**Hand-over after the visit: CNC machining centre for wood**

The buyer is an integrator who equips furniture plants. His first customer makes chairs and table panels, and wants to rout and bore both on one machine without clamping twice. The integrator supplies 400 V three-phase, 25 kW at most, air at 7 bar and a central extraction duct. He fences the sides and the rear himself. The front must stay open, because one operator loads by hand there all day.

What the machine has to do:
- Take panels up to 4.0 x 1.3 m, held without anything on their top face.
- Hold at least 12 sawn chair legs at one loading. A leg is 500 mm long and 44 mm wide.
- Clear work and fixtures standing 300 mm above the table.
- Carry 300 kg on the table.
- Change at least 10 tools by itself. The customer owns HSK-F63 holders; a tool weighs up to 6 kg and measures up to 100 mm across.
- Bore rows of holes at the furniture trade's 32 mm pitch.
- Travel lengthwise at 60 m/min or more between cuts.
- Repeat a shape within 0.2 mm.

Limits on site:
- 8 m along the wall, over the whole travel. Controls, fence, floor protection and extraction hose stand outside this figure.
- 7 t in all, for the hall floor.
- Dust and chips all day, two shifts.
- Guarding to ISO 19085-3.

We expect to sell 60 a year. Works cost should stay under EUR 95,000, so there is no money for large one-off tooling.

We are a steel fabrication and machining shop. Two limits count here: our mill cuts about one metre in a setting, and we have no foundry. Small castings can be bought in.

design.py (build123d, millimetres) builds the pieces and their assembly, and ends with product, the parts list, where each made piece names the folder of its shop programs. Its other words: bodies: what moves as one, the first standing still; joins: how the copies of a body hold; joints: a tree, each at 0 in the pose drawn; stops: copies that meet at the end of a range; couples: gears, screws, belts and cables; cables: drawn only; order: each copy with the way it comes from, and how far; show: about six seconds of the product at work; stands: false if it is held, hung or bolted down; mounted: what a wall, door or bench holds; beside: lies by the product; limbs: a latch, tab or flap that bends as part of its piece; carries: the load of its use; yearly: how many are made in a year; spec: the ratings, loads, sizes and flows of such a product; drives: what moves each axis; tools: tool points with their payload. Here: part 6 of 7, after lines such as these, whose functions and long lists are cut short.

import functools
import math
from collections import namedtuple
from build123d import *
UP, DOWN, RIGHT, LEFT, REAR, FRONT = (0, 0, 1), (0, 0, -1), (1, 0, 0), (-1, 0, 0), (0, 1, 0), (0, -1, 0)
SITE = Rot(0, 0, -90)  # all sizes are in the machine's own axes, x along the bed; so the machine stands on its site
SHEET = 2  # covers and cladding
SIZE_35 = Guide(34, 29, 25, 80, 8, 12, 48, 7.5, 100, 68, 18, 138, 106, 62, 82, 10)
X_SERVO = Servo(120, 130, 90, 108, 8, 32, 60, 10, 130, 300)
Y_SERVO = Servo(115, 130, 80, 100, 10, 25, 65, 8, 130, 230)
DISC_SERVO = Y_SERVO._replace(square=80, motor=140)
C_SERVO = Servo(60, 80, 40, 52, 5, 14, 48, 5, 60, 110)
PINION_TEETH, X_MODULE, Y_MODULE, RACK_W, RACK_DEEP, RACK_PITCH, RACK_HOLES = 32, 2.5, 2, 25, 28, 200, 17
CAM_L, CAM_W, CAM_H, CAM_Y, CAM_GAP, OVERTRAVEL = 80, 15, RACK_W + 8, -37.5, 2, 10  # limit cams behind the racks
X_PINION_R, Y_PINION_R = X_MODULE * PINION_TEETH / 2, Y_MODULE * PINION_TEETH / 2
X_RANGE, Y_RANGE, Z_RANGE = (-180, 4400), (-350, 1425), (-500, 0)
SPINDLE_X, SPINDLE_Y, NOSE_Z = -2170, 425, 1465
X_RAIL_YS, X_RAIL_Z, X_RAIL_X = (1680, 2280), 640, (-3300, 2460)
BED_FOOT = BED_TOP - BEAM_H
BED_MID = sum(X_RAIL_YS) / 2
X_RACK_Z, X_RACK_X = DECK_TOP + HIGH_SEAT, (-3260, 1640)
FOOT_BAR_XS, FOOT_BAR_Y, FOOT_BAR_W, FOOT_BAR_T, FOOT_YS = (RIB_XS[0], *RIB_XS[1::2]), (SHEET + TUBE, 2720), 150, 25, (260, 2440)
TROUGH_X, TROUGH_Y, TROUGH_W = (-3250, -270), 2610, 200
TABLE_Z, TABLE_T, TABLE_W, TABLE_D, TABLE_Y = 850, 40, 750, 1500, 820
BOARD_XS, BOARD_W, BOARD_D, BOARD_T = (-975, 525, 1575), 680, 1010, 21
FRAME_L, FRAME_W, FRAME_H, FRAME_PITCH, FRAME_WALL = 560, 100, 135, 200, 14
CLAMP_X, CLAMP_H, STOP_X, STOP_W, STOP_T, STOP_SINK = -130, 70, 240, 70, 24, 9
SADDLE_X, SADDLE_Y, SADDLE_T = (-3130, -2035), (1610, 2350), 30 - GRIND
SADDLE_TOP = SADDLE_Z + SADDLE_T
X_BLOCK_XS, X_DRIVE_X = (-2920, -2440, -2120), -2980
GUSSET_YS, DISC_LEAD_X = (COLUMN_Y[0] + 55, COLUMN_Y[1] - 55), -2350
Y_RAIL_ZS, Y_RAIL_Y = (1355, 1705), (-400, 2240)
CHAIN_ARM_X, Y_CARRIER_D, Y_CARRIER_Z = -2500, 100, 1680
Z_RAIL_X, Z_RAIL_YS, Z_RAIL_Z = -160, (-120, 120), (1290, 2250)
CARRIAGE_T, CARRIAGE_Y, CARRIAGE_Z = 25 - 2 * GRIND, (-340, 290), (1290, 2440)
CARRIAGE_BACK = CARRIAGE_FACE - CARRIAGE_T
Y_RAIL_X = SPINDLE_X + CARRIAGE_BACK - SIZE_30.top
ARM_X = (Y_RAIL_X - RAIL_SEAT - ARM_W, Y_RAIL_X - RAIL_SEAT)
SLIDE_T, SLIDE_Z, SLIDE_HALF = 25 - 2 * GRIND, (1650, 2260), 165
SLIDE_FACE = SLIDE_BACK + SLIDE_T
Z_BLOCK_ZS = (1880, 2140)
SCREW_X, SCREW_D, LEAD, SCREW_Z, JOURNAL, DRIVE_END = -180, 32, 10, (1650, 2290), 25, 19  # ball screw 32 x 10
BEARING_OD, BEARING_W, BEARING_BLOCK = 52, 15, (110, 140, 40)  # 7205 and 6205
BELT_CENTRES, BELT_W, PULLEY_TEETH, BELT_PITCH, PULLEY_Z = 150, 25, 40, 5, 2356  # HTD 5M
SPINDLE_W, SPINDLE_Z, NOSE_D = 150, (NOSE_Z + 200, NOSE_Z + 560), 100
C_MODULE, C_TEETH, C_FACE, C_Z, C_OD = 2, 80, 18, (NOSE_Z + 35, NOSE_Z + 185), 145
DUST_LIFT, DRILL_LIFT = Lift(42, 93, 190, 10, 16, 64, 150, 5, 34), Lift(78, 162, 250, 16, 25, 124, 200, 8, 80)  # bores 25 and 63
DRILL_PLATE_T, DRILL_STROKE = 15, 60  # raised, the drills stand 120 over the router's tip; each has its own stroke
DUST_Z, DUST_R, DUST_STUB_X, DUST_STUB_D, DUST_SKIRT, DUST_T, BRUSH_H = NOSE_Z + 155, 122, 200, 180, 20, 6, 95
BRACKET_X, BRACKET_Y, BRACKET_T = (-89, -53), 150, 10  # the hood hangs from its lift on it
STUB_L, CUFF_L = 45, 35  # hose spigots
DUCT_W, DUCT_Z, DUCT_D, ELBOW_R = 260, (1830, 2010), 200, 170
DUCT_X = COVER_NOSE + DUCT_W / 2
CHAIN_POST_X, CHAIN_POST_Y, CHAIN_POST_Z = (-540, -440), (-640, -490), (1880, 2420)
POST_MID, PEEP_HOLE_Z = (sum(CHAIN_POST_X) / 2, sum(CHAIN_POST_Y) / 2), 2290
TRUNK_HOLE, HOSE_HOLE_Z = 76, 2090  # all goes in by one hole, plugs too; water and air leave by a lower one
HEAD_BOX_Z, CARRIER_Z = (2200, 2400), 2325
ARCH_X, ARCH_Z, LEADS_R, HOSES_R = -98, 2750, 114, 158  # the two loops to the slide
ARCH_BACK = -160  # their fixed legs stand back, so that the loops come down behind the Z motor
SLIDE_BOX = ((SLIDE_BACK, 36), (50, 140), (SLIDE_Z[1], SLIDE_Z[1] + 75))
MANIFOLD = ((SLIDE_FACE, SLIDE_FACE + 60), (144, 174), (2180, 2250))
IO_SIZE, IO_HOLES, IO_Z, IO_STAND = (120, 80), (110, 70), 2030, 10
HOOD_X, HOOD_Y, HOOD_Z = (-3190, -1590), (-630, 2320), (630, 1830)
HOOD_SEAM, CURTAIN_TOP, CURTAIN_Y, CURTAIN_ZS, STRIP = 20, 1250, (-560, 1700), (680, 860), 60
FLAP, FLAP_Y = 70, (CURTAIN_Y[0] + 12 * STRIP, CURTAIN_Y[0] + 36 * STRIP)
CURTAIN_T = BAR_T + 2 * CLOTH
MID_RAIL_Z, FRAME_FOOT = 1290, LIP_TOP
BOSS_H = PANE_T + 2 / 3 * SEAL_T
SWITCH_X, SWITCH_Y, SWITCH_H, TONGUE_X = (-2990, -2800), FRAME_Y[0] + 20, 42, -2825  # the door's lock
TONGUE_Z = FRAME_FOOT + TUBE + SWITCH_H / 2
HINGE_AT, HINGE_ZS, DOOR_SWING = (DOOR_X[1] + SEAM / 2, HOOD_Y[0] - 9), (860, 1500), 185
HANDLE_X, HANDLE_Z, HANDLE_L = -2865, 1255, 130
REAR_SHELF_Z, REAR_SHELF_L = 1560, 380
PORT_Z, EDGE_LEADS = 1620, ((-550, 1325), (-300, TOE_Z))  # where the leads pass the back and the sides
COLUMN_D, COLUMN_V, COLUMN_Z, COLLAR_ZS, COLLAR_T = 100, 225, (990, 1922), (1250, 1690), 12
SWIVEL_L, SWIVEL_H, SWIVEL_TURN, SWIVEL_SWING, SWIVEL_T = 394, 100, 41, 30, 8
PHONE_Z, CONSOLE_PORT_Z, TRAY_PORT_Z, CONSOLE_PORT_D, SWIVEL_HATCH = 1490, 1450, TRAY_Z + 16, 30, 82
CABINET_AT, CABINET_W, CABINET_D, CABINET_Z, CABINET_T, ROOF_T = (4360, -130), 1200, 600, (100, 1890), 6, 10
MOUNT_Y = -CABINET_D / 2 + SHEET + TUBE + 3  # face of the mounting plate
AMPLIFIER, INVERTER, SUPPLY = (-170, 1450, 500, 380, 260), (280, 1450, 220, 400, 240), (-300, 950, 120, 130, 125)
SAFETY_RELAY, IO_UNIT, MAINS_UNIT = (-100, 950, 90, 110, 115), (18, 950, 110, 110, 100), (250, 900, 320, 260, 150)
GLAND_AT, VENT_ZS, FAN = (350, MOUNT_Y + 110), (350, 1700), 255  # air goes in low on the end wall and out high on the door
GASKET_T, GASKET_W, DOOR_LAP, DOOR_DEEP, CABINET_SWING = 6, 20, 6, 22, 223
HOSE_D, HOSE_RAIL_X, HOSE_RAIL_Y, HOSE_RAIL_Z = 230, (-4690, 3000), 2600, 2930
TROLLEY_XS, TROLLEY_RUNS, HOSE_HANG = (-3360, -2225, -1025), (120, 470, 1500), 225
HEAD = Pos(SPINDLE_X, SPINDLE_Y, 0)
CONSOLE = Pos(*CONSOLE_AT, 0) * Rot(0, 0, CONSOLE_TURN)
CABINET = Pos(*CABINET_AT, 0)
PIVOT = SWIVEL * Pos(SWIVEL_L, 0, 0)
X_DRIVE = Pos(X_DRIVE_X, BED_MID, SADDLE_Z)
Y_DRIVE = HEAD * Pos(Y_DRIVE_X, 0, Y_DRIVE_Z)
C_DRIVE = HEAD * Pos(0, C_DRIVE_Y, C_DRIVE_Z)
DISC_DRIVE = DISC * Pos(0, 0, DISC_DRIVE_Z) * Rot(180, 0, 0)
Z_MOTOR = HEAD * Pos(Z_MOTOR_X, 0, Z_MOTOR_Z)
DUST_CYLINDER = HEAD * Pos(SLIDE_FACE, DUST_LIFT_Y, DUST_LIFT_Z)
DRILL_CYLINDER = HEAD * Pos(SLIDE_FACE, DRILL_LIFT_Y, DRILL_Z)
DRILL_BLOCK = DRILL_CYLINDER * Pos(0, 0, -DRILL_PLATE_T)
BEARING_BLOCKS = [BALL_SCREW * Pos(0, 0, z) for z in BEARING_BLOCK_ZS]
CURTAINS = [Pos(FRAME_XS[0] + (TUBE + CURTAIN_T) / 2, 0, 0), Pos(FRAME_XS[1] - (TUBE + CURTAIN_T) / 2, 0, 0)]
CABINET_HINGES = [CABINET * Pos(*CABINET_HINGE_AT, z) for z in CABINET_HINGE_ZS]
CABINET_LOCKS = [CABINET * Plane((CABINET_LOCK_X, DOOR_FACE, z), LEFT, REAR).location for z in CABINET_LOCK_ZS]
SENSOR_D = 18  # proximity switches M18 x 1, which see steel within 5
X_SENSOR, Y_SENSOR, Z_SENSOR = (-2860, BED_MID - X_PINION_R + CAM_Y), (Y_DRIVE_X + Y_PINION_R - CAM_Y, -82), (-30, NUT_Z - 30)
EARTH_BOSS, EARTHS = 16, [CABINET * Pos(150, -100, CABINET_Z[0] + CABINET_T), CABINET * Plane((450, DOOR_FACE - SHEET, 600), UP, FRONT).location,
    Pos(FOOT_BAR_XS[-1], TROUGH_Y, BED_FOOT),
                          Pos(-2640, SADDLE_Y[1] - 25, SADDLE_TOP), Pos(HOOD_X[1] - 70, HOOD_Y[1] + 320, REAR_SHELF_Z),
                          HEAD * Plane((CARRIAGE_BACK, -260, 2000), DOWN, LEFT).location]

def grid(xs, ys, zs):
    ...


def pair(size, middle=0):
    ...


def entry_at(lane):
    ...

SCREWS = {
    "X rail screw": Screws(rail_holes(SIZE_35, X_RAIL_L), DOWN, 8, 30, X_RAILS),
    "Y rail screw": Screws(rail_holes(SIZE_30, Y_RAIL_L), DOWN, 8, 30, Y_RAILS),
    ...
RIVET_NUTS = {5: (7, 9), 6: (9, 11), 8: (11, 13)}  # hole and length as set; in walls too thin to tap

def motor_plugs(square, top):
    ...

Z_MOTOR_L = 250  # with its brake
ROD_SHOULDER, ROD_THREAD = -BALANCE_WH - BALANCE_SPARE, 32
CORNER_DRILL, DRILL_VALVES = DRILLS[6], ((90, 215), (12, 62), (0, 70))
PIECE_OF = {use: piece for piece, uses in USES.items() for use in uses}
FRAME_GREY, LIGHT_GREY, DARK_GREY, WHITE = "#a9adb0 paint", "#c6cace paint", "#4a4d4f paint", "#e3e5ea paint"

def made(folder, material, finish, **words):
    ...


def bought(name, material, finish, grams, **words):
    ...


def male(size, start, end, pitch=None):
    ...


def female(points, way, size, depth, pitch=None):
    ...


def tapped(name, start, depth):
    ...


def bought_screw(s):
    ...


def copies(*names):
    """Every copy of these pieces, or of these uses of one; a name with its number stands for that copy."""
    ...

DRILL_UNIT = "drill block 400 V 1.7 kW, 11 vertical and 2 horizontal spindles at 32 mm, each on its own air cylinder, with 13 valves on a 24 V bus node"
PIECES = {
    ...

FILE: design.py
    "Disc drive plate": made("disc_drive_plate", "structural steel S355", "blackened steel"),
    "X switch": bought("inductive proximity switch M18 x 1, 24 V PNP", "brass", "nickel", 60, threads=male(18, (0, 0, 0), (0, 0, 75))),
    "X switch nut": bought("lock nut M18 x 1 of a proximity switch", "brass", "nickel", 7, threads=female([(0, 0, 0)], UP, SENSOR_D, 4, 1)),
    "Lubricator": bought("central lubrication pump 24 V 20 W, 0.5 l", "aluminium", "#c8b56a plastic", 2200),
    "Hood post": made("hood_post", "mild steel S235", LIGHT_GREY),
    "Hood rear post": made("hood_rear_post", "mild steel S235", LIGHT_GREY),
    "Hood top rail": made("hood_top_rail", "mild steel S235", LIGHT_GREY),
    "Hood mid rail": made("hood_mid_rail", "mild steel S235", LIGHT_GREY),
    "Toe rail": made("toe_rail", "mild steel S235", LIGHT_GREY),
    "Changer post": made("changer_post", "mild steel S235", LIGHT_GREY),
    "Rail nut": bought("blind rivet nut M6, countersunk head", "steel", "zinc steel", 3, threads=female([(0, 0, 0)], DOWN, 6, RIVET_NUTS[6][1])),
    "Hood cross tube": made("hood_cross_tube", "mild steel S235", LIGHT_GREY),
    "Hood sill": made("hood_sill", "mild steel S235", LIGHT_GREY),
    "Sill nut": bought("blind rivet nut M5, countersunk head", "steel", "zinc steel", 2, threads=female([(0, 0, 0)], DOWN, 5, RIVET_NUTS[5][1])),
    "Hinge post": made("hinge_post", "mild steel S235", LIGHT_GREY),
    "Hood beam": made("hood_beam", "structural steel S355", LIGHT_GREY),
    "Port strip": bought("edge protection strip, cut to length", "rubber", "black rubber", 40),
    "Hood stay": made("hood_stay", "mild steel S235", LIGHT_GREY),
    "Hood front side": made("hood_front_side", "steel DC01", LIGHT_GREY),
    "Hood rear side": made("hood_rear_side", "steel DC01", LIGHT_GREY),
    "Changer panel": made("changer_panel", "steel DC01", "#85888c paint"),
    "Hood back": made("hood_back", "steel DC01", LIGHT_GREY),
    "Magazine cover": made("magazine_cover", "steel DC01", LIGHT_GREY),
    "Door jamb": made("door_jamb", "steel DC01", LIGHT_GREY),
    "Rear shelf": made("rear_shelf", "steel DC01", LIGHT_GREY),
    "Terminal box": bought("terminal box 200 x 120 x 120, IP65, with terminals", "aluminium", "#85888c paint", 1900,
        threads=tapped("Terminal box screw", 3, 12)),
    "Curtain": made("curtain", "fabric", "#7d6548 plastic"),
    "Curtain bar": made("curtain_bar", "mild steel S235", LIGHT_GREY),
    "Bumper": bought("safety edge 48 x 44 on its carrier, 1670 long, 24 V", "PVC", "#2b2a24 plastic", 2100),
    "Toe bumper": bought("safety edge 48 x 44 on its carrier, 250 long, 24 V", "PVC", "#2b2a24 plastic", 320),
    "Toe nut": bought("blind rivet nut M5, countersunk head", "steel", "zinc steel", 2, threads=female([(0, 0, 0)], DOWN, 5, RIVET_NUTS[5][1])),
    "Edge grommet": bought("cable grommet for a hole of 8", "rubber", "black rubber", 2),
    "Pedestal grommet": bought("cable grommet for a hole of 16", "rubber", "black rubber", 4),
    "Hinge pin half": bought("weld-on hinge 86 x 16 with a captive pin of 10", "mild steel S235", LIGHT_GREY, 100),
    "Hinge eye half": bought("weld-on hinge 86 x 16 with a captive pin of 10", "mild steel S235", LIGHT_GREY, 75),
    "Door switch": bought("guard-locking safety switch 24 V, 2000 N, locked by spring, with lock monitoring and escape release", "PA6", "#c9302c plastic", 420),
    "Door": made("door", "steel DC01", LIGHT_GREY),
    "Door boss": bought("weld boss M6, 20 x 10", "mild steel S235", LIGHT_GREY, 22, threads=female([(0, 0, 0)], UP, 6, BOSS_H)),
    "Door actuator": bought("coded tongue actuator for a guard-locking switch", "stainless steel 304", "bright steel", 35),
    "Window": made("window", "PC", "#2f6f78 clear"),
    "Window seal": bought("self-adhesive closed-cell EPDM strip 15 x 3, cut to length", "foam", "black rubber", 25),
    "Window clamp": made("window_clamp", "mild steel S235", LIGHT_GREY),
    "Handle": bought("bow handle 130, M6", "aluminium", "black paint", 110, threads=female(grid([0], [0], pair(HANDLE_L)), FRONT, 6, 14)),
    "Disc hub": made("disc_hub", "steel C45", "blackened steel"),
    "Tool disc": made("tool_disc", "aluminium 6061-T6", "aluminium"),
    "Tool fork": bought("sprung tool fork for HSK-F63", "acetal (POM)", "white plastic", 50),
    "Tool holder": bought("preset tool: collet chuck HSK-F63 with carbide router bit 20 x 45", "steel", "ground steel", 1100),
    "Router bit": bought("preset tool: collet chuck HSK-F63 with carbide router bit 20 x 45", "steel", "grey steel", 260),
    "Cutter holder": bought("preset tool: shrink-fit chuck HSK-F63 with profile cutter head 96 x 45", "steel", "ground steel", 1100),
    "Profile cutter": bought("preset tool: shrink-fit chuck HSK-F63 with profile cutter head 96 x 45", "aluminium", "#2c6b45 paint", 900),
    "Carriage": made("carriage", "structural steel S355", LIGHT_GREY),
    "Riser": made("riser", "structural steel S355", LIGHT_GREY),
    "Balance bracket": made("balance_bracket", "structural steel S355", LIGHT_GREY),
    "Chain stub": made("chain_stub", "structural steel S355", LIGHT_GREY),
    "Chain post": made("chain_post", "mild steel S235", LIGHT_GREY),
    "Head box nut": bought("blind rivet nut M6, countersunk head", "steel", "zinc steel", 3, threads=female([(0, 0, 0)], DOWN, 6, RIVET_NUTS[6][1])),
    "Post grommet": bought("cable grommet for a hole of 76", "rubber", "black rubber", 20),
    "Upright nut": bought("blind rivet nut M8, countersunk head", "steel", "zinc steel", 5, threads=female([(0, 0, 0)], DOWN, 8, RIVET_NUTS[8][1])),
    "Head box": bought("junction box 200 x 100 x 100 with terminals and glands", "aluminium", "#85888c paint", 1700),
    "Valve column": made("valve_column", "mild steel S235", "#b4b7b6 paint"),
    "Cable duct": made("cable_duct", "mild steel S235", "#65615c paint"),
    "Guide strip": made("guide_strip", "mild steel S235", "#8a7f55 paint"),
    "Y drive plate": made("y_drive_plate", "structural steel S355", "blackened steel"),
    "Y switch": bought("inductive proximity switch M18 x 1, 24 V PNP", "brass", "nickel", 60, threads=male(18, (0, 0, 0), (0, 0, 75))),
    "Switch nut": bought("lock nut M18 x 1 of a proximity switch", "brass", "nickel", 7, threads=female([(0, 0, 0)], UP, SENSOR_D, 4, 1)),
    "Z switch": bought("inductive proximity switch M18 x 1, 24 V PNP", "brass", "nickel", 60, threads=male(18, (0, 0, 0), (0, 0, 75))),
    "Bearing block": made("bearing_block", "structural steel S355", "blackened steel"),
    "Bearing cap": made("bearing_cap", "mild steel S235", "blackened steel"),
    "Z buffer": bought("polyurethane buffer 20 x 30, M6 stud", "rubber", "black rubber", 20, threads=male(6, (0, 0, 0), (0, 0, -12))),
    "Thrust bearing inner": bought("angular contact ball bearing 7205, sealed", "bearing steel", "ground steel", 65),
    "Thrust bearing outer": bought("angular contact ball bearing 7205, sealed", "bearing steel", "ground steel", 65),
    "End bearing inner": bought("deep groove ball bearing 25 x 52 x 15, sealed", "bearing steel", "ground steel", 64),
    "End bearing outer": bought("deep groove ball bearing 25 x 52 x 15, sealed", "bearing steel", "ground steel", 64),
    "C bearing inner": bought("thin ball bearing 61820, 100 x 125 x 13, sealed", "bearing steel", "ground steel", 155),
    "C bearing outer": bought("thin ball bearing 61820, 100 x 125 x 13, sealed", "bearing steel", "ground steel", 155),
    "Ball screw": bought("ball screw and nut 32 x 10, thread 640 long, with wipers", "bearing steel", "bright steel", 4300,
        threads=male(JOURNAL, (0, 0, SCREW_Z[1] + 2 * BEARING_W), (0, 0, PULLEY_Z), 1.5)),
    "Ball nut": bought("ball screw and nut 32 x 10, thread 640 long, with wipers", "bearing steel", "grey steel", 935),
    "Screw lock nut": bought("precision lock nut M25 x 1.5", "steel", "blackened steel", 70, threads=female([(0, 0, 0)], UP, JOURNAL, 20, 1.5)),
    "Screw pulley": bought("toothed pulley HTD 5M, 40 teeth, for a 25 mm belt, bore 19, keyed", "aluminium", "aluminium", 240,
        threads=tapped("Screw pulley screw", -1, 8.7)),
    "Motor pulley": bought("toothed pulley HTD 5M, 40 teeth, for a 25 mm belt, bore 19, keyed", "aluminium", "aluminium", 240,
        threads=tapped("Screw pulley screw", -1, 8.7)),
    "Belt": bought("toothed belt HTD 5M, 25 wide, 500 long", "rubber", "black rubber", 45, flexible=True),
    "Z motor plate": made("z_motor_plate", "structural steel S355", "blackened steel"),
    "Z motor nut": bought("serrated flange nut M8, DIN 6923", "steel", "zinc steel", 7, threads=female([(0, 0, 0)], UP, 8, 8)),
    "Z motor": bought("AC servo 400 V 2 kW, 6.4 N m, absolute encoder, spring-applied brake 24 V", "aluminium", "black paint", 9600),
    "Z rotor": bought("AC servo 400 V 2 kW, 6.4 N m, absolute encoder, spring-applied brake 24 V", "steel", "bright steel", 3200),
    "Balance barrel": bought("air cylinder ISO 15552, 50 x 550, 990 N pull at 6 bar", "aluminium", "aluminium", 2850,
        threads=female(grid(pair(46.5), pair(46.5), [0]), UP, 8, 18)),
    "Balance rod": bought("air cylinder ISO 15552, 50 x 550, 990 N pull at 6 bar", "steel", "chrome", 1800,
        threads=male(16, (0, 0, ROD_SHOULDER), (0, 0, ROD_SHOULDER - ROD_THREAD), 1.5)),
    "Rod nut": {"bought": "ISO4035 M16x1.5"},
    "Head cover": made("head_cover", "steel DC01", LIGHT_GREY),
    "Cover lid": made("cover_lid", "steel DC01", LIGHT_GREY),
    "Duct box": made("duct_box", "steel DC01", LIGHT_GREY),
    "Duct stub": made("hose_stub", "mild steel S235", LIGHT_GREY),
    "Stub cuff": bought("hose cuff 180 with worm-drive clip", "TPE", "#c9952a plastic", 120),
    "Elbow cuff": bought("reducing hose cuff 200 to 230 with worm-drive clip", "TPE", "#c9952a plastic", 380),
    "Elbow": bought("flanged duct bend 200, 90 degrees", "steel", "#6f756c paint", 2100),
    "Elbow nut": bought("weld nut M5, DIN 929", "mild steel S235", "grey steel", 2, threads=female([(0, 0, 0)], UP, 5, 4)),
    "Valve island": bought("valve island 24 V with five 5/2 valves, pressure switch and balance regulator, on a base with through fittings for water", "aluminium",
        "#7f93a8 paint", 1400),
    "IO board": made("io_board", "FR4", "green plastic"),
    "Board spacer": bought("hexagon spacer M3 x 10, male and female", "brass", "brass", 2,
        threads=male(3, (0, 0, -IO_STAND), (0, 0, -IO_STAND - 6)) + female([(0, 0, 0)], DOWN, 3, 7)),
    "Board cover": made("board_cover", "steel DC01", LIGHT_GREY),
    "Z slide": made("z_slide", "structural steel S355", FRAME_GREY),
    "Slide box": bought("junction box 160 x 90 x 75 with terminals, glands and a block of push-in fittings", "aluminium", "#85888c paint", 1300),
    "Balance lug": made("balance_lug", "structural steel S355", FRAME_GREY),
    "Nut block": made("nut_block", "structural steel S355", "blackened steel"),
    "Spindle": bought("liquid-cooled motor spindle 400 V 12 kW, 18000 rpm, HSK-F63, with sprung drawbar, its two sensors and encoder", "aluminium", "aluminium", 30000,
        threads=male(NOSE_D, (0, 0, NOSE_Z + 12), (0, 0, C_Z[0]), 2)),
    "Spindle shaft": bought("liquid-cooled motor spindle 400 V 12 kW, 18000 rpm, HSK-F63, with sprung drawbar, its two sensors and encoder", "steel", "ground steel", 11000),
    "Spindle holder": bought("preset tool: collet chuck HSK-F63 with carbide router bit 20 x 45", "steel", "ground steel", 1100),
    "Spindle bit": bought("preset tool: collet chuck HSK-F63 with carbide router bit 20 x 45", "steel", "grey steel", 260),
    "Nose nut": bought("slotted lock nut M100 x 2", "steel", "blackened steel", 230, threads=female([(0, 0, 0)], UP, NOSE_D, 15, 2)),
    "C ring": made("c_ring", "alloy steel 42CrMo4", "blackened steel"),
    "C spacer": made("c_spacer", "mild steel S235", "blackened steel"),
    "C pinion": made("c_pinion", "alloy steel 42CrMo4", "blackened steel"),
    "C drive plate": made("c_drive_plate", "structural steel S355", "blackened steel"),
    "Dust lift": bought("guided air cylinder 25 x 150, 295 N at 6 bar, with end lock and two reed switches", "aluminium", "aluminium", 1700),
    "Dust yoke": bought("guided air cylinder 25 x 150, 295 N at 6 bar, with end lock and two reed switches", "steel", "chrome", 950,
        threads=tapped("Dust lid screw", BRACKET_T, DUST_LIFT.yoke)),
    "Drill lift": bought("guided air cylinder 63 x 200, 1870 N at 6 bar, with end lock and two reed switches", "aluminium", "aluminium", 6500),
    "Drill yoke": bought("guided air cylinder 63 x 200, 1870 N at 6 bar, with end lock and two reed switches", "steel", "chrome", 4100,
        threads=tapped("Drill plate screw", DRILL_PLATE_T, DRILL_LIFT.yoke)),
    "Drill plate": made("drill_plate", "structural steel S355", "blackened steel"),
    "Dust lid": made("dust_lid", "mild steel S235", LIGHT_GREY),
    "Dust bracket": made("dust_bracket", "mild steel S235", LIGHT_GREY),
    "Dust skirt": made("dust_skirt", "steel DC01", LIGHT_GREY),
    "Dust stub": made("hose_stub", "mild steel S235", LIGHT_GREY),
    "Brush": bought("strip brush 95 high on a flexible back, formed to a ring", "PA6", "#e6dfcd plastic", 550,
        threads=tapped("Brush screw", SHEET, 10) + tapped("Rear brush screw", SHEET, 10)),
    "Drill block": bought(DRILL_UNIT, "aluminium", "#74777b paint", 37500, threads=female(SCREWS["Drill block screw"].points, DOWN, 8, 18)),
    "Drill spindle": bought(DRILL_UNIT, "steel", "bright steel", 350),
} | {PIECE_OF.get(name, name): bought_screw(screws) for name, screws in SCREWS.items()}

BODIES = {
    "bed": [],
    "arm": copies("Limit cam-3", "Limit cam-4", "X block", "Y rail", "Y rack", "X motor", "X gearbox", "Disc motor", "Disc gearbox", "Earth boss-4",
        "Earth boss-5",
        "Earth screw-4", "Earth screw-5", "Earth lug-4", "Earth lug-5", "Saddle", "Saddle rib", "Carrier tray", "Column", "Head plate", "Front gusset",
        "Side gusset",
        "Arm", "Arm cap", "Y rail seat", "Y rack seat", "Y stop", "Chain arm", "Pedestal", "Pedestal cap", "Y buffer", "X drive housing", "Disc drive plate",
        "X switch",
        "X switch nut", "Lubricator", "Hood post", "Hood rear post", "Hood top rail", "Hood mid rail", "Rail nut", "Hood cross tube", "Hood sill", "Sill nut",
        "Hinge post", "Hood beam", "Port strip", "Hood stay", "Hood front side", "Hood rear side", "Changer panel", "Hood back", "Door jamb", "Rear shelf",
        "Terminal box", "Curtain", "Curtain bar", "Bumper", "Toe bumper", "Toe nut", "Edge grommet", "Pedestal grommet", "Hinge pin half", "Door switch",
        "X block screw",
        "Y rail screw", "Y rack screw", "Y cam screw", "X housing screw", "Hood beam screw", "X gearbox screw", "Disc gearbox screw", "Disc plate screw",
        "Lubricator screw", "Stay screw", "Left curtain screw", "Right curtain screw", "Left bumper screw", "Right bumper screw", "Left toe screw",
        "Right toe screw",
        "Door switch screw", "Terminal box screw", "Y buffer nut", "Saddle dowel", "Toe rail", "Toe grommet", "Changer post", "Changer nut", "Left changer screw",
        "Right changer screw", "Magazine cover", "Magazine cover nut", "Magazine cover screw"),
    "carriage": copies("Y block", "Z rail", "Y motor", "Y gearbox", "Earth boss-6", "Earth screw-6", "Earth lug-6", "Carriage", "Riser", "Balance bracket",
        "Chain stub",
        "Chain post", "Head box nut", "Post grommet", "Upright nut", "Head box", "Valve column", "Cable duct", "Guide strip", "Y drive plate", "Y switch",
        "Switch nut",
        "Z switch", "Bearing block", "Bearing cap", "Z buffer", "Thrust bearing outer", "End bearing outer", "Belt", "Z motor plate", "Z motor nut", "Z motor",
        "Balance barrel", "Head cover", "Cover lid", "Duct box", "Duct stub", "Stub cuff-1", "Elbow cuff", "Elbow", "Elbow nut", "Valve island", "IO board",
        "Board spacer", "Board cover", "Y block screw", "Z rail screw", "Y gearbox screw", "Y plate screw", "Bearing block screw", "Bearing cap screw",
        "Motor plate screw", "Z motor screw", "Balance screw", "Front cover screw", "Rear cover screw", "Elbow screw", "Valve column screw", "Cable duct screw",
        "Guide strip screw", "Valve island screw", "Board spacer screw", "Board cover screw", "Head box screw", "Carriage dowel", "Hose grommet"),
    "slide": copies("Z block", "C motor", "C gearbox", "C bearing inner", "Ball nut", "Balance rod", "Rod nut", "Z slide", "Slide box", "Balance lug",
        "Nut block",
        "Spindle", "Nose nut", "C spacer", "C drive plate", "Dust lift", "Drill lift", "Z block screw", "C gearbox screw", "Ball nut screw", "Nut block screw",
        "Spindle screw", "C plate screw", "Dust lift screw", "Drill lift screw", "Slide box screw", "Slide dowel"),
    "x pinion": copies("X pinion", "X output shaft", "X pinion screw"),
    "y pinion": copies("Y pinion", "Y output shaft", "Y pinion screw"),
    "x rotor": copies("X rotor"),
    "y rotor": copies("Y rotor"),
    "disc rotor": copies("Disc rotor"),
    "magazine": copies("Disc output shaft", "Disc hub", "Tool disc", "Tool fork", "Tool holder", "Router bit", "Cutter holder", "Profile cutter", "Hub screw",
        "Disc screw", "Fork screw"),
    "c rotor": copies("C rotor"),
    "c pinion": copies("C output shaft", "C pinion screw", "C pinion"),
    "console": copies("Swivel head", "Console column", "Console collar", "Tray plate", "Keyboard tray", "Swivel floor", "Swivel wall", "Swivel lid",
        "Hatch plug",
        "Console box", "Console nut", "Column cap", "Console grommet", "Column grommet", "Console front", "Console cap", "Screen", "Display", "White button",
        "Stop button", "Yellow button", "Key switch", "Button nut", "Phone cradle", "Handset", "Keyboard", "Mouse pad", "Mouse", "Pendant", "Pendant face",
        "Pendant stop", "Pendant start", "Screen screw", "Console front screw", "Console cap screw", "Collar screw", "Phone screw", "Swivel head screw",
        "Column sleeve", "Legend plate"),
    "trolley 1": copies("Trolley-1"),
    "trolley 2": copies("Trolley-2"),
    "trolley 3": copies("Trolley-3"),
    "door": copies("Hinge eye half", "Door", "Door boss", "Door actuator", "Actuator screw", "Window", "Window seal", "Window clamp", "Window screw", "Handle",
        "Handle screw"),
    "cabinet door": copies("Cabinet door", "Door gasket", "Cabinet hinge eye", "Lock housing", "Lock nut", "Outlet filter", "Earth boss-2", "Earth lug-2",
        "Earth screw-2", *copies("Fan screw")[4:]),
    **{f"lock {k}": copies(f"Lock cam-{k}") for k in (1, 2)},
    "ball screw": copies("Thrust bearing inner", "End bearing inner", "Ball screw", "Screw lock nut", "Screw pulley", "Screw pulley screw"),
    "c ring": copies("C bearing outer", "C ring"),
    "z rotor": copies("Motor pulley", "Z rotor", "Motor pulley screw"),
    "dust hood": copies("Stub cuff-2", "Dust yoke", "Dust lid", "Dust bracket", "Dust skirt", "Dust stub", "Brush", "Dust lid screw", "Brush screw",
        "Rear brush screw"),
    "spindle": copies("Spindle shaft", "Spindle holder", "Spindle bit"),
    "drill block": copies("Drill yoke", "Drill plate", "Drill plate screw", "Drill block", "Drill block screw"),
    "drill": copies("Drill spindle"),
}


def each(firsts, seconds, how="weld"):
    """A join from every copy of the first pieces to every copy of the second."""
    return [[a, b, how] for a in copies(*firsts.split(", ")) for b in copies(*seconds.split(", "))]


def twins(firsts, seconds, how="weld"):
    """Copy by copy; where the first are more, they are shared out in their order."""
    a, b = copies(*firsts.split(", ")), copies(*seconds.split(", "))
    return [[copy, b[k * len(b) // len(a)], how] for k, copy in enumerate(a)]


def sided(firsts, seconds):
    """Welds on the left, and on the right, of the hood."""
    return [join for name in firsts.split(", ") for join in twins(name, seconds)]


def set_in(nuts, hosts):
    return twins(nuts, hosts, "crimp")


JOINS = [
    # bed
    *each("Bulkhead, Deck, Bed end, Foot bar", "Bed beam"), *twins("X rail seat", "Bed beam"), *each("X rack seat", "Deck"), *twins("Bed end", "Deck"),
    *each("Table rib", "Bed beam-1, Front beam"), *each("Cladding boss", "Front beam"), *each("Kick rail", "Foot bar"),
    *each("Pump shelf", "Foot bar-1, Foot bar-2"),
    *each("Bearer", ", ".join(copies("Table rib")[1:])), *twins("Foot bar", "Table rib-1, Table rib-2, Table rib-4, Table rib-6, Table rib-8"),
    *each("Sealing cord", "Table plate-1", "press"), *twins("Earth boss", "Cabinet floor, Cabinet door, Foot bar-5, Saddle, Rear shelf, Carriage"),
    # cladding, fence, cabinet, button post and console
    *each("Recess", "Middle cladding"), *each("End cheek", "End cover"), *twins("Post foot", "Post"), *twins("Post cap", "Post"),
    *each("Mesh rail-1, Mesh rail-2", "Mesh stile-1, Mesh stile-2, Wire mesh-1"), *each("Mesh rail-3, Mesh rail-4", "Mesh stile-3, Mesh stile-4, Wire mesh-2"),
    *each("Plinth", "Cabinet floor"), *each("Cabinet post, Cabinet front, Cabinet side, Cabinet end", "Cabinet floor, Cabinet roof"),
    *each("Cabinet rail", "Cabinet post-2, Cabinet post-4"), *each("Cabinet end", "Cabinet post-4"), *each("Cabinet hinge pin", "Cabinet end"),
    *each("Cabinet hinge eye", "Cabinet door"), *each("Door gasket", "Cabinet door", "glue"),
    *each("Stand base, Stand top", "Stand tube"),
    *each("Console collar, Tray plate, Swivel floor, Column cap, Column sleeve", "Console column"), *each("Keyboard tray", "Tray plate"),
    *each("Swivel wall", "Swivel floor, Swivel lid"),
    *set_in("Post nut", ", ".join(f"Post-{k}" for k in (1, 1, 1, 3, 3, 3, 2, 2, 2, 4, 4, 4, 3, 3))), *set_in("Plate nut", "Mounting plate"),
    *set_in("Cabinet nut", "Cabinet post-5, Cabinet post-6"), *each("Port strip", "Hood back", "press"), *each("Column grommet", "Console column", "press"),
    *each("Hatch plug", "Swivel lid", "snap"),
    *each("Console nut", "Console box"), *set_in("Toe nut", "Toe rail"), *each("Elbow nut", "Duct box"), *each("Console grommet", "Console box", "press"),
    *twins("Edge grommet", "Hood front side", "press"), *each("Pedestal grommet", "Pedestal", "press"), *each("Roof grommet", "Cabinet roof", "press"),
    # arm, hood and door
    *each("Column, Front gusset, Side gusset, Saddle rib, Chain arm, Pedestal", "Saddle"), *each("Head plate, Front gusset, Side gusset, Saddle rib", "Column"),
    *each("Front gusset", "Head plate"),
    *each("Head plate, Arm cap, Y rail seat, Y rack seat, Y stop, Carrier tray", "Arm"), *each("Pedestal cap", "Pedestal"),
    *sided("Hood top rail, Hood mid rail, Hood front side, Door jamb", "Hood post"), *sided("Hood top rail, Hood mid rail, Hood rear side", "Hood rear post"),
    *sided("Hood front side, Hood rear side", "Hood top rail"), *sided("Toe rail", "Hood post"), *sided("Toe rail", "Hood front side"),
    *sided("Changer post", "Hood mid rail"), *set_in("Changer nut", "Changer post"), *twins("Toe grommet", "Toe rail", "press"),
    *set_in("Magazine cover nut", "Hood back"),
    *each("Hood cross tube-1, Hood sill", "Hood post"), *each("Hood cross tube-2, Hood cross tube-3, Hood back", "Hood rear post"),
    *each("Hood stay-1", "Hood cross tube-1"), *each("Hood stay-2, Hood stay-3", "Hood top rail-1"), *each("Rear shelf", "Hood back"),
    *each("Hood beam", "Hood top rail-2"), *each("Hinge post", "Hood sill, Hood cross tube-1, Door jamb-2"), *set_in("Rail nut", "Hood mid rail"),
    *set_in("Sill nut", "Hood sill"),
    *each("Hinge pin half", "Door jamb-2"), *each("Hinge eye half, Door boss", "Door"), *each("Window seal", "Door", "glue"),
    # head
    *each("Riser, Balance bracket, Chain stub", "Carriage"), *each("Chain post", "Chain stub"), *each("Balance lug", "Z slide"),
    *each("Saddle dowel", "Saddle", "press"), *each("Carriage dowel", "Carriage", "press"), *each("Slide dowel", "Z slide", "press"),
    *each("X pinion", "X output shaft", "press"),
    *each("Cover lid, Duct box", "Head cover"), *each("Duct stub", "Duct box"), *each("Dust skirt, Dust stub, Dust bracket", "Dust lid"),
    *twins("Stub cuff", "Duct stub, Dust stub", "clamp"), *each("Elbow cuff", "Elbow", "clamp"),
    *set_in("Upright nut", "Valve column, Cable duct"), *set_in("Head box nut", "Chain post"), *each("Post grommet, Hose grommet", "Chain post", "press"),
    *each("Thrust bearing inner, End bearing inner", "Ball screw", "press"), *each("C bearing outer", "C ring", "press"),
    *twins("Gauge dial", "Gauge", "glue"), *each("Display", "Screen", "glue"),
    # tools, and what is only laid down
    *twins("Tool holder, Cutter holder", ", ".join(copies("Tool fork")[:-1]), "snap"), *twins("Profile cutter", "Cutter holder", "press"),
    *each("Spindle holder", "Spindle shaft", "press"),  # the spindle's sprung drawbar pulls the taper home, and air frees it
    *twins("Chair leg", ", ".join(copies("Fixture frame")[5:]), "rests"),  # an air clamp holds each down with 600 N
    *each("Keyboard", "Keyboard tray", "rests"), *each("Mouse pad, Pendant", "Tray plate", "rests"), *each("Mouse", "Mouse pad", "rests"),
    *twins("Pedal guard", "Middle mat, Right mat", "rests"), *twins("Stop pin", "Table plate-1, Table plate-6", "rests"),
]


def spot(frame, *point):
    return tuple((frame * Pos(*point or (0, 0, 0))).position)


def turned_by(frame, way):
    return tuple(Vector(spot(frame, *way)) - frame.position)


def site(vector):
    return [round(v, 4) + 0.0 for v in spot(SITE, *vector)]


def joint(name, kind, on, moves, at, axis=UP, travel=None, **words):
    return {"name": name, "type": kind, "on": on, "moves": moves, "at": site(at), "axis": site(axis), **({"range": travel} if travel else {}), **words}


def shaft(body, on, frame):
    return joint(body, "hinge", on, body, spot(frame))


TRAILING = {"left strips": FLAP, "right strips": FLAP}
UNLOCKED = {"lock 1": 90, "lock 2": 90}
JOINTS = [
    joint("X", "slide", "bed", "arm", ((X_BLOCK_XS[0] + X_BLOCK_XS[-1]) / 2, BED_MID, X_RAIL_Z), RIGHT, X_RANGE, after=TRAILING),
    joint("Y", "slide", "arm", "carriage", (Y_RAIL_X, SPINDLE_Y, sum(Y_RAIL_ZS) / 2), REAR, Y_RANGE),
    joint("Z", "slide", "carriage", "slide", spot(HEAD, Z_RAIL_X, 0, sum(Z_BLOCK_ZS) / 2), UP, Z_RANGE),
    joint("C", "hinge", "slide", "c ring", spot(HEAD, 0, 0, C_Z[1])),
    joint("spindle", "hinge", "slide", "spindle", spot(HEAD, 0, 0, SPINDLE_Z[0])),
    joint("magazine", "hinge", "arm", "magazine", spot(DISC_DRIVE)),
    joint("dust hood", "slide", "slide", "dust hood", spot(DUST_CYLINDER, DUST_LIFT.deep / 2, 0, DUST_LIFT.long / 2), UP, (-DUST_LIFT.stroke, 0)),
    joint("drill block", "slide", "slide", "drill block", spot(DRILL_CYLINDER, DRILL_LIFT.deep / 2, 0, DRILL_LIFT.long / 2), UP, (-DRILL_LIFT.stroke, 0)),
    joint("drill", "slide", "drill block", "drill", spot(DRILL_BLOCK, *CORNER_DRILL), UP, (-DRILL_STROKE, 0)),
    shaft("x pinion", "arm", X_DRIVE), shaft("x rotor", "arm", X_DRIVE), shaft("y pinion", "carriage", Y_DRIVE), shaft("y rotor", "carriage", Y_DRIVE),
    shaft("ball screw", "carriage", BEARING_BLOCKS[1]), shaft("z rotor", "carriage", Z_MOTOR),
    shaft("c pinion", "slide", C_DRIVE), shaft("c rotor", "slide", C_DRIVE), shaft("disc rotor", "arm", DISC_DRIVE),
    joint("door", "hinge", "arm", "door", (*HINGE_AT, HINGE_ZS[0]), UP, (0, DOOR_SWING), holds_by="hand"),  # shut, the door switch's bolt locks it
    joint("cabinet door", "hinge", "bed", "cabinet door", spot(CABINET_HINGES[1]), DOWN, (0, CABINET_SWING), holds_by="hand", after=UNLOCKED),
    *[joint(name, "hinge", "cabinet door", name, spot(place), REAR, (0, turn), holds_by="hand") for (name, turn), place in zip(UNLOCKED.items(), CABINET_LOCKS)],
    joint("console", "hinge", "bed", "console", spot(PIVOT), UP, pair(2 * SWIVEL_SWING), holds_by=["Swivel base-1", "Swivel head-1"]),
    *[joint(f"trolley {k + 1}", "slide", "bed", f"trolley {k + 1}", (x, HOSE_RAIL_Y, HOSE_RAIL_Z), RIGHT, (0, run), holds_by="load")
        for k, (x, run) in enumerate(zip(TROLLEY_XS, TROLLEY_RUNS))],
]
LIMBS = [{"name": name, "of": f"Curtain-{k + 1}", "box": [(-CURTAIN_T, FLAP_Y[0], CURTAIN_ZS[1] - 1), (CURTAIN_T, FLAP_Y[1], CURTAIN_TOP)],
    "at": site(spot(CURTAINS[k], 0, sum(FLAP_Y) / 2, CURTAIN_TOP)),
          "axis": site(REAR), "range": pair(2 * FLAP)} for k, name in enumerate(TRAILING)]
STOPS = [{"joint": "door", "at": 0, "between": ["Door-1", "Hood sill-1"]}, {"joint": "door", "at": DOOR_SWING, "between": ["Door-1", "Hood front side-2"]}]
STOPS += [{"joint": "console", "at": at, "between": ["Swivel head-1", "Swivel base-1"]} for at in pair(2 * SWIVEL_SWING)]
STOPS += [{"joint": "cabinet door", "at": 0, "between": ["Door gasket-1", "Cabinet post-2"]},
    {"joint": "cabinet door", "at": CABINET_SWING, "between": ["Cabinet door-1", "Cabinet hinge pin-1"]}]
STOPS += [{"joint": f"lock {k}", "at": at, "between": [f"Lock cam-{k}", f"Lock housing-{k}"]} for k in (1, 2) for at in (0, 90)]


def couple(follows, drive, ratio, follower, driver, unit=True):
    return {"follows": follows, "drive": drive, "ratio": ratio, "between": copies(follower, driver), **({"unit": True} if unit else {})}


COUPLES = [
    couple("x pinion", "X", -math.degrees(1 / X_PINION_R), "X pinion", "X rack"), couple("x rotor", "x pinion", 10, "X rotor", "X output shaft"),
    couple("y pinion", "Y", -math.degrees(1 / Y_PINION_R), "Y pinion", "Y rack"), couple("y rotor", "y pinion", 10, "Y rotor", "Y output shaft"),
    couple("ball screw", "Z", -360 / LEAD, "Ball screw", "Ball nut"),
    {"follows": "z rotor", "drive": "ball screw", "between": ["Motor pulley-1", "Screw pulley-1"], "belt": "Belt-1"},
    couple("c pinion", "C", -C_TEETH / PINION_TEETH, "C pinion", "C ring", False), couple("c rotor", "c pinion", 40, "C rotor", "C output shaft"),
    couple("disc rotor", "magazine", 50, "Disc rotor", "Disc output shaft"),
]


def drive(name, fixed, moving, rated, peak, speed, **words):
    return {"joint": name, "by": copies(fixed, moving), "rated": rated, "peak": peak, "speed": speed, **words}


# X: 13 N m x 10 x 0.9 on a radius of 40, for 1.7 t at 2 m/s2. Y: 6.4 N m x 10 x 0.9 on 32, for 0.5 t at 3 m/s2. Z: 6.4 N m x 0.9 on a lead of 10, for 1.9 kN of
# slide and tool, which the two balance cylinders carry at 5.5 bar. C: 0.64 N m x 40 x 2.5 x 0.8. Magazine: 2.4 N m x 50 x 0.85. The cylinders work at 6 bar.
DRIVES = [
    drive("X", "X motor", "X rotor", 2900, 4300, 1333, brake=True), drive("Y", "Y motor", "Y rotor", 1800, 2400, 1000, brake=True),
    drive("Z", "Z motor", "Z rotor", 3600, 10000, 500, brake=True),
    drive("C", "C motor", "C rotor", 50, 90, 180), drive("spindle", "Spindle", "Spindle shaft", 10, 12, 108000),
    drive("magazine", "Disc motor", "Disc rotor", 100, 180, 360),
    drive("dust hood", "Dust lift", "Dust yoke", 225, 295, 300), drive("drill block", "Drill lift", "Drill yoke", 1650, 1870, 300),
    drive("drill", "Drill block", "Drill spindle", 105, 295, 100),
]


def cable(d, finish, stations):
    return {"d": d, "finish": finish, "through": [[body, site(point), site(way.normalized())] for body, point, way in stations]}


def with_bodies(points):
    """A body's name among the points holds for those that follow it."""
    body, out = "bed", []
    for point in points:
        if isinstance(point, str):
            body = point
        else:
            out.append((body, Vector(*point)))
    return out


def hose(d, finish, *points):
    """Hangs in a smooth line through its points."""
    run = with_bodies(points)
    ways = [(b[1] - a[1]).normalized() for a, b in zip(run, run[1:])]
    return cable(d, finish, [(*station, before + after) for station, before, after in zip(run, ways[:1] + ways, ways + ways[-1:])])


def lead(d, finish, *points):
    """Runs straight from corner to corner, and takes each with a radius of three and a half diameters."""
    run = with_bodies(points)
    ways = [(b[1] - a[1]).normalized() for a, b in zip(run, run[1:])]
    stations = [(*run[0], ways[0])]
    for (body, corner), before, after in zip(run[1:], ways, ways[1:]):
        setback = 3.5 * d * math.tan(math.radians(before.get_angle(after)) / 2)
        stations += [(body, corner - before * setback, before), (body, corner + after * setback, after)][:1 + (setback > 0.1)]
    return cable(d, finish, [*stations, (*run[-1], ways[-1])])


def within(frame, *points):
    return [point if isinstance(point, str) else spot(frame, *point) for point in points]


def from_cabinet(unit, lane, z=12):
    """From under a unit, down through the cabinet's entry plate and out at its left."""
    x, bottom, y, entry = unit[0] + lane / 4.5, unit[1] - unit[3] / 2, MOUNT_Y + unit[4] - 40, entry_at(lane)
    return within(CABINET, (x, y, bottom), (x, y, bottom - 110), (*entry, 480), (*entry, z), (lane / 2 - 830, entry[1], z))


def to_earth(k, back=45):
    """Straight into the barrel of an earth lug."""
    return within(EARTHS[k - 1], (-40 - back, 0, EARTH_BOSS + 5), (-40, 0, EARTH_BOSS + 5))


def to_console(u, z):
    """From under the cabinet's roof, through swivel and arm, down the column and into the console."""
    pivot = Vector(spot(PIVOT)) + Vector(turned_by(CONSOLE, RIGHT)) * u
    return [pivot + (0, 0, -200), pivot + (0, 0, 50), "console", *within(CONSOLE, (u, COLUMN_V, COLUMN_Z[1] + 50), (u, COLUMN_V, CONSOLE_PORT_Z + z))]


def to_pump_bay(unit, lane, x, z):
    return [*from_cabinet(unit, lane), (CABINET_AT[0] + lane / 2 - 830, 1540, 12), (x, 1540, 12), (x, 1540, z)]


def from_arm_box(lane, x, inside):
    """From the terminal box, along the hood's back and in through a port."""
    y, z = HOOD_Y[1] + 70, PORT_Z + lane
    return ["arm", (HOOD_X[1] - 130, y, z), (x, y, z), (x, inside, z)]


def from_head_box(x, z, y):
    return ["carriage", (x, CHAIN_POST_Y[1] + 100, z), (x, y, z)]


def over_the_arch(r):
    """Over the carriage's top edge, up inside the cover, and round to the slide's side."""
    return [(ARCH_BACK, -r, RISER_Z), (ARCH_BACK, -r, ARCH_Z + r), "slide", (ARCH_X, r, ARCH_Z + r)]


def under_slide_box(x, y, z):
    return ["slide", (x, y, SLIDE_Z[1]), (x, y, z)]


def under_manifold(x, y, z):
    return ["slide", (x, y, MANIFOLD[2][0]), (x, y, z)]


BLACK, GREY, ORANGE, EARTH, BLUE, AMBER = "black rubber", "#8d9092 plastic", "#d9731a plastic", "#6fa52e plastic", "#3a6fb5 plastic", "#c9952a plastic"
MOTOR_LEADS = ((11, ORANGE), (7, GREY))  # power with brake, and encoder
SLING_Z, ELBOW_MOUTH = HOSE_RAIL_Z - HOSE_HANG, spot(HEAD, DUCT_X + ELBOW_R + STUB_L, 0, DUCT_Z[1] + 3 + ELBOW_R)
CHAIN_D, CHAIN_ZS, LOOP_X = 70, (BED_FOOT + 40, SADDLE_TOP + 36), -2900
X_CARRIER = [(TROUGH_X[1], TROUGH_Y, CHAIN_ZS[0]), (LOOP_X - 250, TROUGH_Y, CHAIN_ZS[0]), "arm", (LOOP_X - 250, TROUGH_Y, CHAIN_ZS[1]),
    (CHAIN_ARM_X + 80, TROUGH_Y, CHAIN_ZS[1])]
POST_FACE = spot(HEAD, POST_MID[0], CHAIN_POST_Y[0], CARRIER_Z)
Y_CARRIER = ["arm", (-2900, 1000, Y_CARRIER_Z), (-2950, 300, Y_CARRIER_Z), (-3040, -330, 1750), "carriage", (-3120, -600, 1960), (-3040, -610, 2130),
    (-2790, -470, 2280), (POST_FACE[0], POST_FACE[1] - 70, CARRIER_Z), POST_FACE]
X_PLUGS, Y_PLUGS, Z_PLUGS, C_PLUGS, DISC_PLUGS = ([spot(frame, *p) for p in motor_plugs(servo.square, top)] for frame, servo, top in (
    (X_DRIVE, X_SERVO, X_SERVO.long + X_SERVO.motor), (HEAD.inverse() * Y_DRIVE, Y_SERVO, Y_SERVO.long + Y_SERVO.motor),
    (HEAD.inverse() * Z_MOTOR, X_SERVO, Z_MOTOR_L),
    (HEAD.inverse() * C_DRIVE, C_SERVO, C_SERVO.long + C_SERVO.motor), (DISC_DRIVE, DISC_SERVO, DISC_SERVO.long + DISC_SERVO.motor)))
IO_X, ISLAND_X, RISER_Z = CARRIAGE_BACK - IO_STAND - 1.6, CARRIAGE_BACK - 25, CARRIAGE_Z[1] + 40
DUST_PORT_X, DRILL_PORT_X = SLIDE_FACE + DUST_LIFT.deep, SLIDE_FACE + DRILL_LIFT.deep
CLAMP_Z = TABLE_Z + BOARD_T + FRAME_H + CLAMP_H + 11
EDGE_XS = [(HOOD_X[0], 1), (HOOD_X[1], -1)]

VACUUM_D, VACUUM_PITCH, VACUUM_YS, VACUUM_Z = 32, 40, (940, 1320), 540  # spiral hose of 25 bore; each zone's three pass the ribs' windows side by side

# Supply: 3 x 400 V 63 A to the mains unit (isolator, breakers, filter, contactors). From it: the amplifiers (32 A), the inverter (15 kW), the 24 V 20 A supply,
#   and by contactor the vacuum pump (8 A), the cooler (3 A) and the drill block's braked motor (4 A). The I/O unit switches the contactors' coils.
# Amplifiers: X 9 A (25 A peak), Y and Z 4.5 A (13 A), magazine 1.8 A, C 1.6 A; each has a power lead (orange) and an encoder lead (grey). X, Y and Z have spring
#   brakes (24 V 0.8 A each), which their amplifiers switch through the power leads. Inverter: the spindle, 26 A, with its encoder. The bus runs from the panel PC
#   through the I/O unit and the amplifiers to the inverter, and through the trunk to the drill block's thirteen valves.
# 24 V: panel PC 2.5 A, fan 0.8 A, door lock 0.3 A, drill valves 0.7 A, and the I/O unit, which reads the pedals and feeds the lubricator (0.9 A), two vacuum valves
#   (1 A), two clamp valves (0.4 A), the X switch and the I/O board on the head (2 A fuse). That board switches the plus side of five air valves, and reads the Y and
#   Z switches, the air's pressure switch, two reed switches on each lift and the drawbar's two sensors. X and Y run only while both lifts are where the program wants.
# Stop circuit, category 1: the three stop buttons, mats, safety edges and the door switch go to the safety relay. It has the amplifiers brake at their peak force (X from
#   80 m/min in 0.53 s, Y in 0.21 s), and after 0.7 s takes their torque off and lets the brakes close; these also stop the axes if the mains fail. The inverter
#   brakes the spindle within 5 s and then loses its torque. The relay drops the drill block's contactor at once; vacuum, clamps and cooler stay on.
# X runs at 80 m/min only while the mats are free and the gate of the site's fence, round the sides and the rear, is shut; its switch has an input of the relay.
#   Otherwise the amplifier holds it to a safe 20 m/min, from which it stands within 30, inside the safety edges' 48.
# The door's lock and the tool release valve get their 24 V from the relay's standstill output, so neither opens while the spindle turns.
# Ends of X and Y: the amplifiers' safe position limits begin a braking ramp in time. A cam comes under the switch 10 past each end, and the shock absorber is met 25
#   past it. Should the ramp begin only at the cam, the absorber takes what the drive leaves: 1230 J of X's 1510, and 160 J of Y's 250.
#   The Z switch sees the nut block pass near the top, and checks the encoder's zero.
# Earth: cabinet floor, cabinet door, bed, saddle, hood and carriage each have a boss and a lead; motors, spindle and slide are earthed through their power leads.
# Air, 7 bar: service unit to two clamp valves, each with its couplings and fixtures, and to the valve island: tool release, taper blast, dust hood, drill lift, and
#   the supply of the drill block's valves. Both lifts lock at the top of their stroke, so they stay up without air.
# The leads travel as one trunk: cabinet, X carrier, terminal box on the hood, Y carrier, head box, Z loop, slide box. Water and air go as a bundle of hoses through
#   the same carriers, past the boxes, to the valve island and the slide's manifold. Carriers, trunk and bundle are each drawn as one thick cable, and the head's
#   grease lines are left out
CABLES = [
    # extraction
    hose(HOSE_D, AMBER, "carriage", ELBOW_MOUTH, (ELBOW_MOUTH[0] + 90, SPINDLE_Y - 20, ELBOW_MOUTH[2]), (-1230, 325, 2040), "arm", (-780, 480, 1580),
        (-540, 750, 1470), (-430, 1140, 1610), (-500, 1570, 1900), "trolley 3",
         (TROLLEY_XS[2] + 130, HOSE_RAIL_Y - 30, SLING_Z - 30), (TROLLEY_XS[2], HOSE_RAIL_Y, SLING_Z), (TROLLEY_XS[2] - 130, HOSE_RAIL_Y + 30, SLING_Z - 30),
         (-1290, 2720, 2450), (-1370, 2800, 2030), (-1620, 2820, 1780), "trolley 2", (-1880, 2760, 2050), (-2020, 2650, 2560),
         (TROLLEY_XS[1], HOSE_RAIL_Y, SLING_Z),
         (-2480, 2550, 2560), "trolley 1", (-2770, 2490, 2350), (-3080, 2550, 2560), (TROLLEY_XS[0], HOSE_RAIL_Y, SLING_Z), (-3650, 2550, 2640), "bed",
         (-3970, 2480, 2555), (-4350, 2460, 2740), (-4665, 2460, 2870)),
    hose(DUST_STUB_D, AMBER, *within(HEAD, "carriage", (DUCT_X, 0, DUCT_Z[1] - SHEET - STUB_L), (DUCT_X, 0, DUCT_Z[1] - 2 * STUB_L), "dust hood",
         (DUST_STUB_X, 0, DUST_Z + 2 * STUB_L), (DUST_STUB_X, 0, DUST_Z + DUST_T + STUB_L))),  # 290 folded, 940 drawn out
    # in the cabinet
    lead(22, BLACK, *within(CABINET, (*GLAND_AT, 770), (*GLAND_AT, 11), (900, GLAND_AT[1], 11))),
    lead(8, EARTH, *within(CABINET, (110, MOUNT_Y + 100, 770), (110, MOUNT_Y + 100, 400), (65, -100, 250)), *to_earth(1)),
    hose(8, EARTH, *within(CABINET, (380, MOUNT_Y + 130, 770), (380, MOUNT_Y + 130, 730), (440, 60, 690), (490, 170, 560), (490, 190, 380), "cabinet door",
        (465, 245, 330), (450, 281, 400)), *to_earth(2)),  # it hangs slack for the door's swing
    lead(8, EARTH, *from_cabinet(MAINS_UNIT, -180), (CABINET_AT[0] - 920, TROUGH_Y + 150, 12), (FOOT_BAR_XS[-1] - 150, TROUGH_Y + 150, 12),
        (FOOT_BAR_XS[-1] - 150, TROUGH_Y, 100), *to_earth(3, 110)),
    lead(5, GREY, *within(CABINET, (SUPPLY[0], MOUNT_Y + 125, 930), (SUPPLY[0], 20, 930), (550, 20, 930), (550, 20, VENT_ZS[0] + FAN / 2))),
    *[lead(d, BLACK, *within(CABINET, (MAINS_UNIT[0] + u, MOUNT_Y + 60, 1030), (MAINS_UNIT[0] + u, MOUNT_Y + 60, z), (x, MOUNT_Y + 60, z),
        (x, MOUNT_Y + 60, end))) for d, u, z, x, end in ((14, -80, 1170, -60, 1260), (14, -20, 1130, 350, 1250), (8, -130, 1090, -300, 1015))],
    lead(6, BLUE, *within(CABINET, (-240, MOUNT_Y + 60, 950), (-145, MOUNT_Y + 60, 950))),
    *[lead(6, GREY, *within(CABINET, (x, MOUNT_Y + 90, 1005), (x, MOUNT_Y + 90, z), (to, MOUNT_Y + 90, z), (to, MOUNT_Y + 90, end)))
        for x, z, to, end in ((-120, 1150, -200, 1260), (-90, 1200, 220, 1250))],
    lead(6, BLUE, *within(CABINET, (-260, MOUNT_Y + 30, 1015), (-260, MOUNT_Y + 30, 1060), (-20, MOUNT_Y + 30, 1060), (-20, MOUNT_Y + 30, 1005))),
    lead(6, GREY, *within(CABINET, (50, MOUNT_Y + 85, 1005), (50, MOUNT_Y + 85, 1260))),
    lead(6, GREY, *within(CABINET, *[(x, MOUNT_Y + 15, z) for x, z in ((-65, 1005), (-65, 1075), (150, 1075), (150, 1030))])),  # relay to the contactors
    lead(6, GREY, *within(CABINET, (73, MOUNT_Y + 60, 950), (90, MOUNT_Y + 60, 950))),  # I/O unit to their coils
    lead(6, GREY, *within(CABINET, (80, MOUNT_Y + 120, 1450), (170, MOUNT_Y + 120, 1450))),  # bus to the inverter
    # trunks and their carriers
    lead(CHAIN_D, "black plastic", *X_CARRIER),
    *[lead(d, finish, *from_cabinet(unit, lane, 14), (CABINET_AT[0] + lane / 2 - 830, TROUGH_Y, 14), (100 + lane, TROUGH_Y, 14),
        (100 + lane, TROUGH_Y, CHAIN_ZS[0]), X_CARRIER[0])
      for d, finish, unit, lane in ((24, ORANGE, AMPLIFIER, -150), (20, ORANGE, INVERTER, -90), (12, GREY, IO_UNIT, -120), (10, GREY, SAFETY_RELAY, -60),
        (9, BLACK, MAINS_UNIT, 15))],
    lead(50, BLACK, "arm", X_CARRIER[-1], (-2200, TROUGH_Y, CHAIN_ZS[1]), (-2200, HOOD_Y[1] + 170, PORT_Z), (HOOD_X[1] - 130, HOOD_Y[1] + 170, PORT_Z)),
    lead(45, BLACK, "arm", (HOOD_X[1] - 130, HOOD_Y[1] + 120, PORT_Z + 22), (-2925, HOOD_Y[1] + 120, PORT_Z + 22), (-2925, 2000, PORT_Z + 22),
        (-2900, 1400, Y_CARRIER_Z), Y_CARRIER[1]),
    lead(22, BLUE, "arm", X_CARRIER[-1], (-2290, TROUGH_Y, CHAIN_ZS[1]), (-2290, HOOD_Y[1] + 220, PORT_Z + 30), (-2970, HOOD_Y[1] + 220, PORT_Z + 30),
        (-2970, 2000, PORT_Z + 30), (-2935, 1400, Y_CARRIER_Z), Y_CARRIER[1]),
    hose(Y_CARRIER_D, "black plastic", *Y_CARRIER),
    lead(45, BLACK, *within(HEAD, "carriage", *[(POST_MID[0] + 11.5, y, CARRIER_Z) for y in CHAIN_POST_Y])),
    lead(22, BLUE, *within(HEAD, "carriage", (POST_MID[0] - 23, CHAIN_POST_Y[0], CARRIER_Z), (POST_MID[0] - 23, -560, CARRIER_Z), (POST_MID[0], -560, HOSE_HOLE_Z),
        (POST_MID[0], -330, HOSE_HOLE_Z), (ISLAND_X, -200, 2215), (ISLAND_X, -75, 2215))),
    lead(32, BLACK, *within(HEAD, *from_head_box(-480, 2250, -LEADS_R), (-480, -LEADS_R, RISER_Z), *over_the_arch(LEADS_R), (ARCH_X, LEADS_R, SLIDE_BOX[2][1] + 25))),
    lead(30, BLACK, *within(HEAD, "carriage", (ISLAND_X, -58, 2245), (-470, -HOSES_R, RISER_Z), *over_the_arch(HOSES_R), (ARCH_X, HOSES_R, 2600), (-70, HOSES_R, 2400),
        (-70, HOSES_R, MANIFOLD[2][1]))),
    # on the arm
    *[lead(d, finish, *from_arm_box(-15 - 12 * k, X_DRIVE_X, plug[1]), plug) for k, ((d, finish), plug) in enumerate(zip(MOTOR_LEADS, X_PLUGS))],
    *[lead(7, finish, "arm", *[(u, HOOD_Y[1] + 35, z) for u, z in ((HOOD_X[1] - 130, PORT_Z - 40 + 10 * k), (x - 190, PORT_Z - 40 + 10 * k), (x - 190, 900 - 15 * k),
        (x, 900 - 15 * k), (x, SADDLE_TOP + 25))], (x, plug[1], SADDLE_TOP + 25), (*plug[:2], SADDLE_TOP + 25), plug)
      for k, ((_, finish), plug, x) in enumerate(zip(MOTOR_LEADS, DISC_PLUGS, pair(20, DISC_LEAD_X)[::-1]))],
    lead(5, GREY, *from_arm_box(0, X_SENSOR[0], X_SENSOR[1]), (*X_SENSOR, X_RACK_Z + CAM_H + 92)),
    lead(6, GREY, *from_arm_box(10, ARM_X[0] - 75, 1980), (ARM_X[0] - 75, 1980, 1240)),
    *[lead(4, BLACK, *from_arm_box(-38, port, 2240), (x + 60 * s, 2240, 1325), (x + 60 * s, y, 1325), *[(x + 60 * s, y, z)] * (z < 1325), (x - 22 * s, y, z),
        *[(x - 22 * s, y, MID_RAIL_Z)] * (z == 1325), (x - 22 * s, y + 30, min(z, MID_RAIL_Z)))
      for (x, s), port in zip(EDGE_XS, (X_DRIVE_X - 30, HOOD_X[1] - 220)) for y, z in EDGE_LEADS],
    lead(5, GREY, *from_arm_box(20, X_DRIVE_X - 30, 2240), (HOOD_X[0] + 75, 2240, 1325), (HOOD_X[0] + 75, -570, 1325), (HOOD_X[0] + 75, -570, TONGUE_Z),
        (SWITCH_X[0] - 50, SWITCH_Y + 20, TONGUE_Z), (SWITCH_X[0], SWITCH_Y + 20, TONGUE_Z)),
    lead(8, EARTH, "arm", (HOOD_X[1] - 130, HOOD_Y[1] + 100, 1572), (-2715, HOOD_Y[1] + 100, 1572), (-2715, HOOD_Y[1] + 100, SADDLE_TOP + EARTH_BOSS + 5),
        *to_earth(4, 35)),
    lead(8, EARTH, "arm", (HOOD_X[1] - 130, HOOD_Y[1] + 140, 1572), (-1800, HOOD_Y[1] + 140, 1572), (-1800, HOOD_Y[1] + 320, REAR_SHELF_Z + EARTH_BOSS + 5),
        *to_earth(5, 50)),
    lead(4, WHITE, *from_arm_box(-5, ARM_X[0] - 60, 2100), (ARM_X[0] - 60, 2100, 1100), (ARM_X[0] - 60, 2020, 1100)),
    *[lead(4, WHITE, "arm", (ARM_X[0] - 30, BED_MID + 30 * s, 1070), (ARM_X[0] - 30, BED_MID + 30 * s, 1000), (ARM_X[0] - 30, BED_MID + 130 * s, 1000),
        (SADDLE_X[0] - 8, BED_MID + 130 * s, 1000),
           *[(x, v, X_RAIL_Z + 20) for x, v in ((SADDLE_X[0] - 8, BED_MID + 130 * s), (SADDLE_X[0] - 8, y - 70 * s), (X_BLOCK_XS[-1], y - 70 * s),
           (X_BLOCK_XS[-1], y - SIZE_35.body / 2 * s))]) for y, s in zip(X_RAIL_YS, (-1, 1))],
    *[lead(4, WHITE, "arm", (x, y - 70 * s, X_RAIL_Z + 20), (x, y - SIZE_35.body / 2 * s, X_RAIL_Z + 20)) for y, s in zip(X_RAIL_YS, (-1, 1))
        for x in X_BLOCK_XS[:-1]],
    # on the carriage
    lead(8, EARTH, *within(HEAD, *from_head_box(-505, 2212, -260), (CARRIAGE_BACK - EARTH_BOSS - 5, -260, 2212)), to_earth(6)[1]),
    *[lead(d, finish, *within(HEAD, *from_head_box(-525 + 15 * k, 2290, plug[1]), (*plug[:2], 2290), plug))
        for k, ((d, finish), plug) in enumerate(zip(MOTOR_LEADS, Y_PLUGS))],
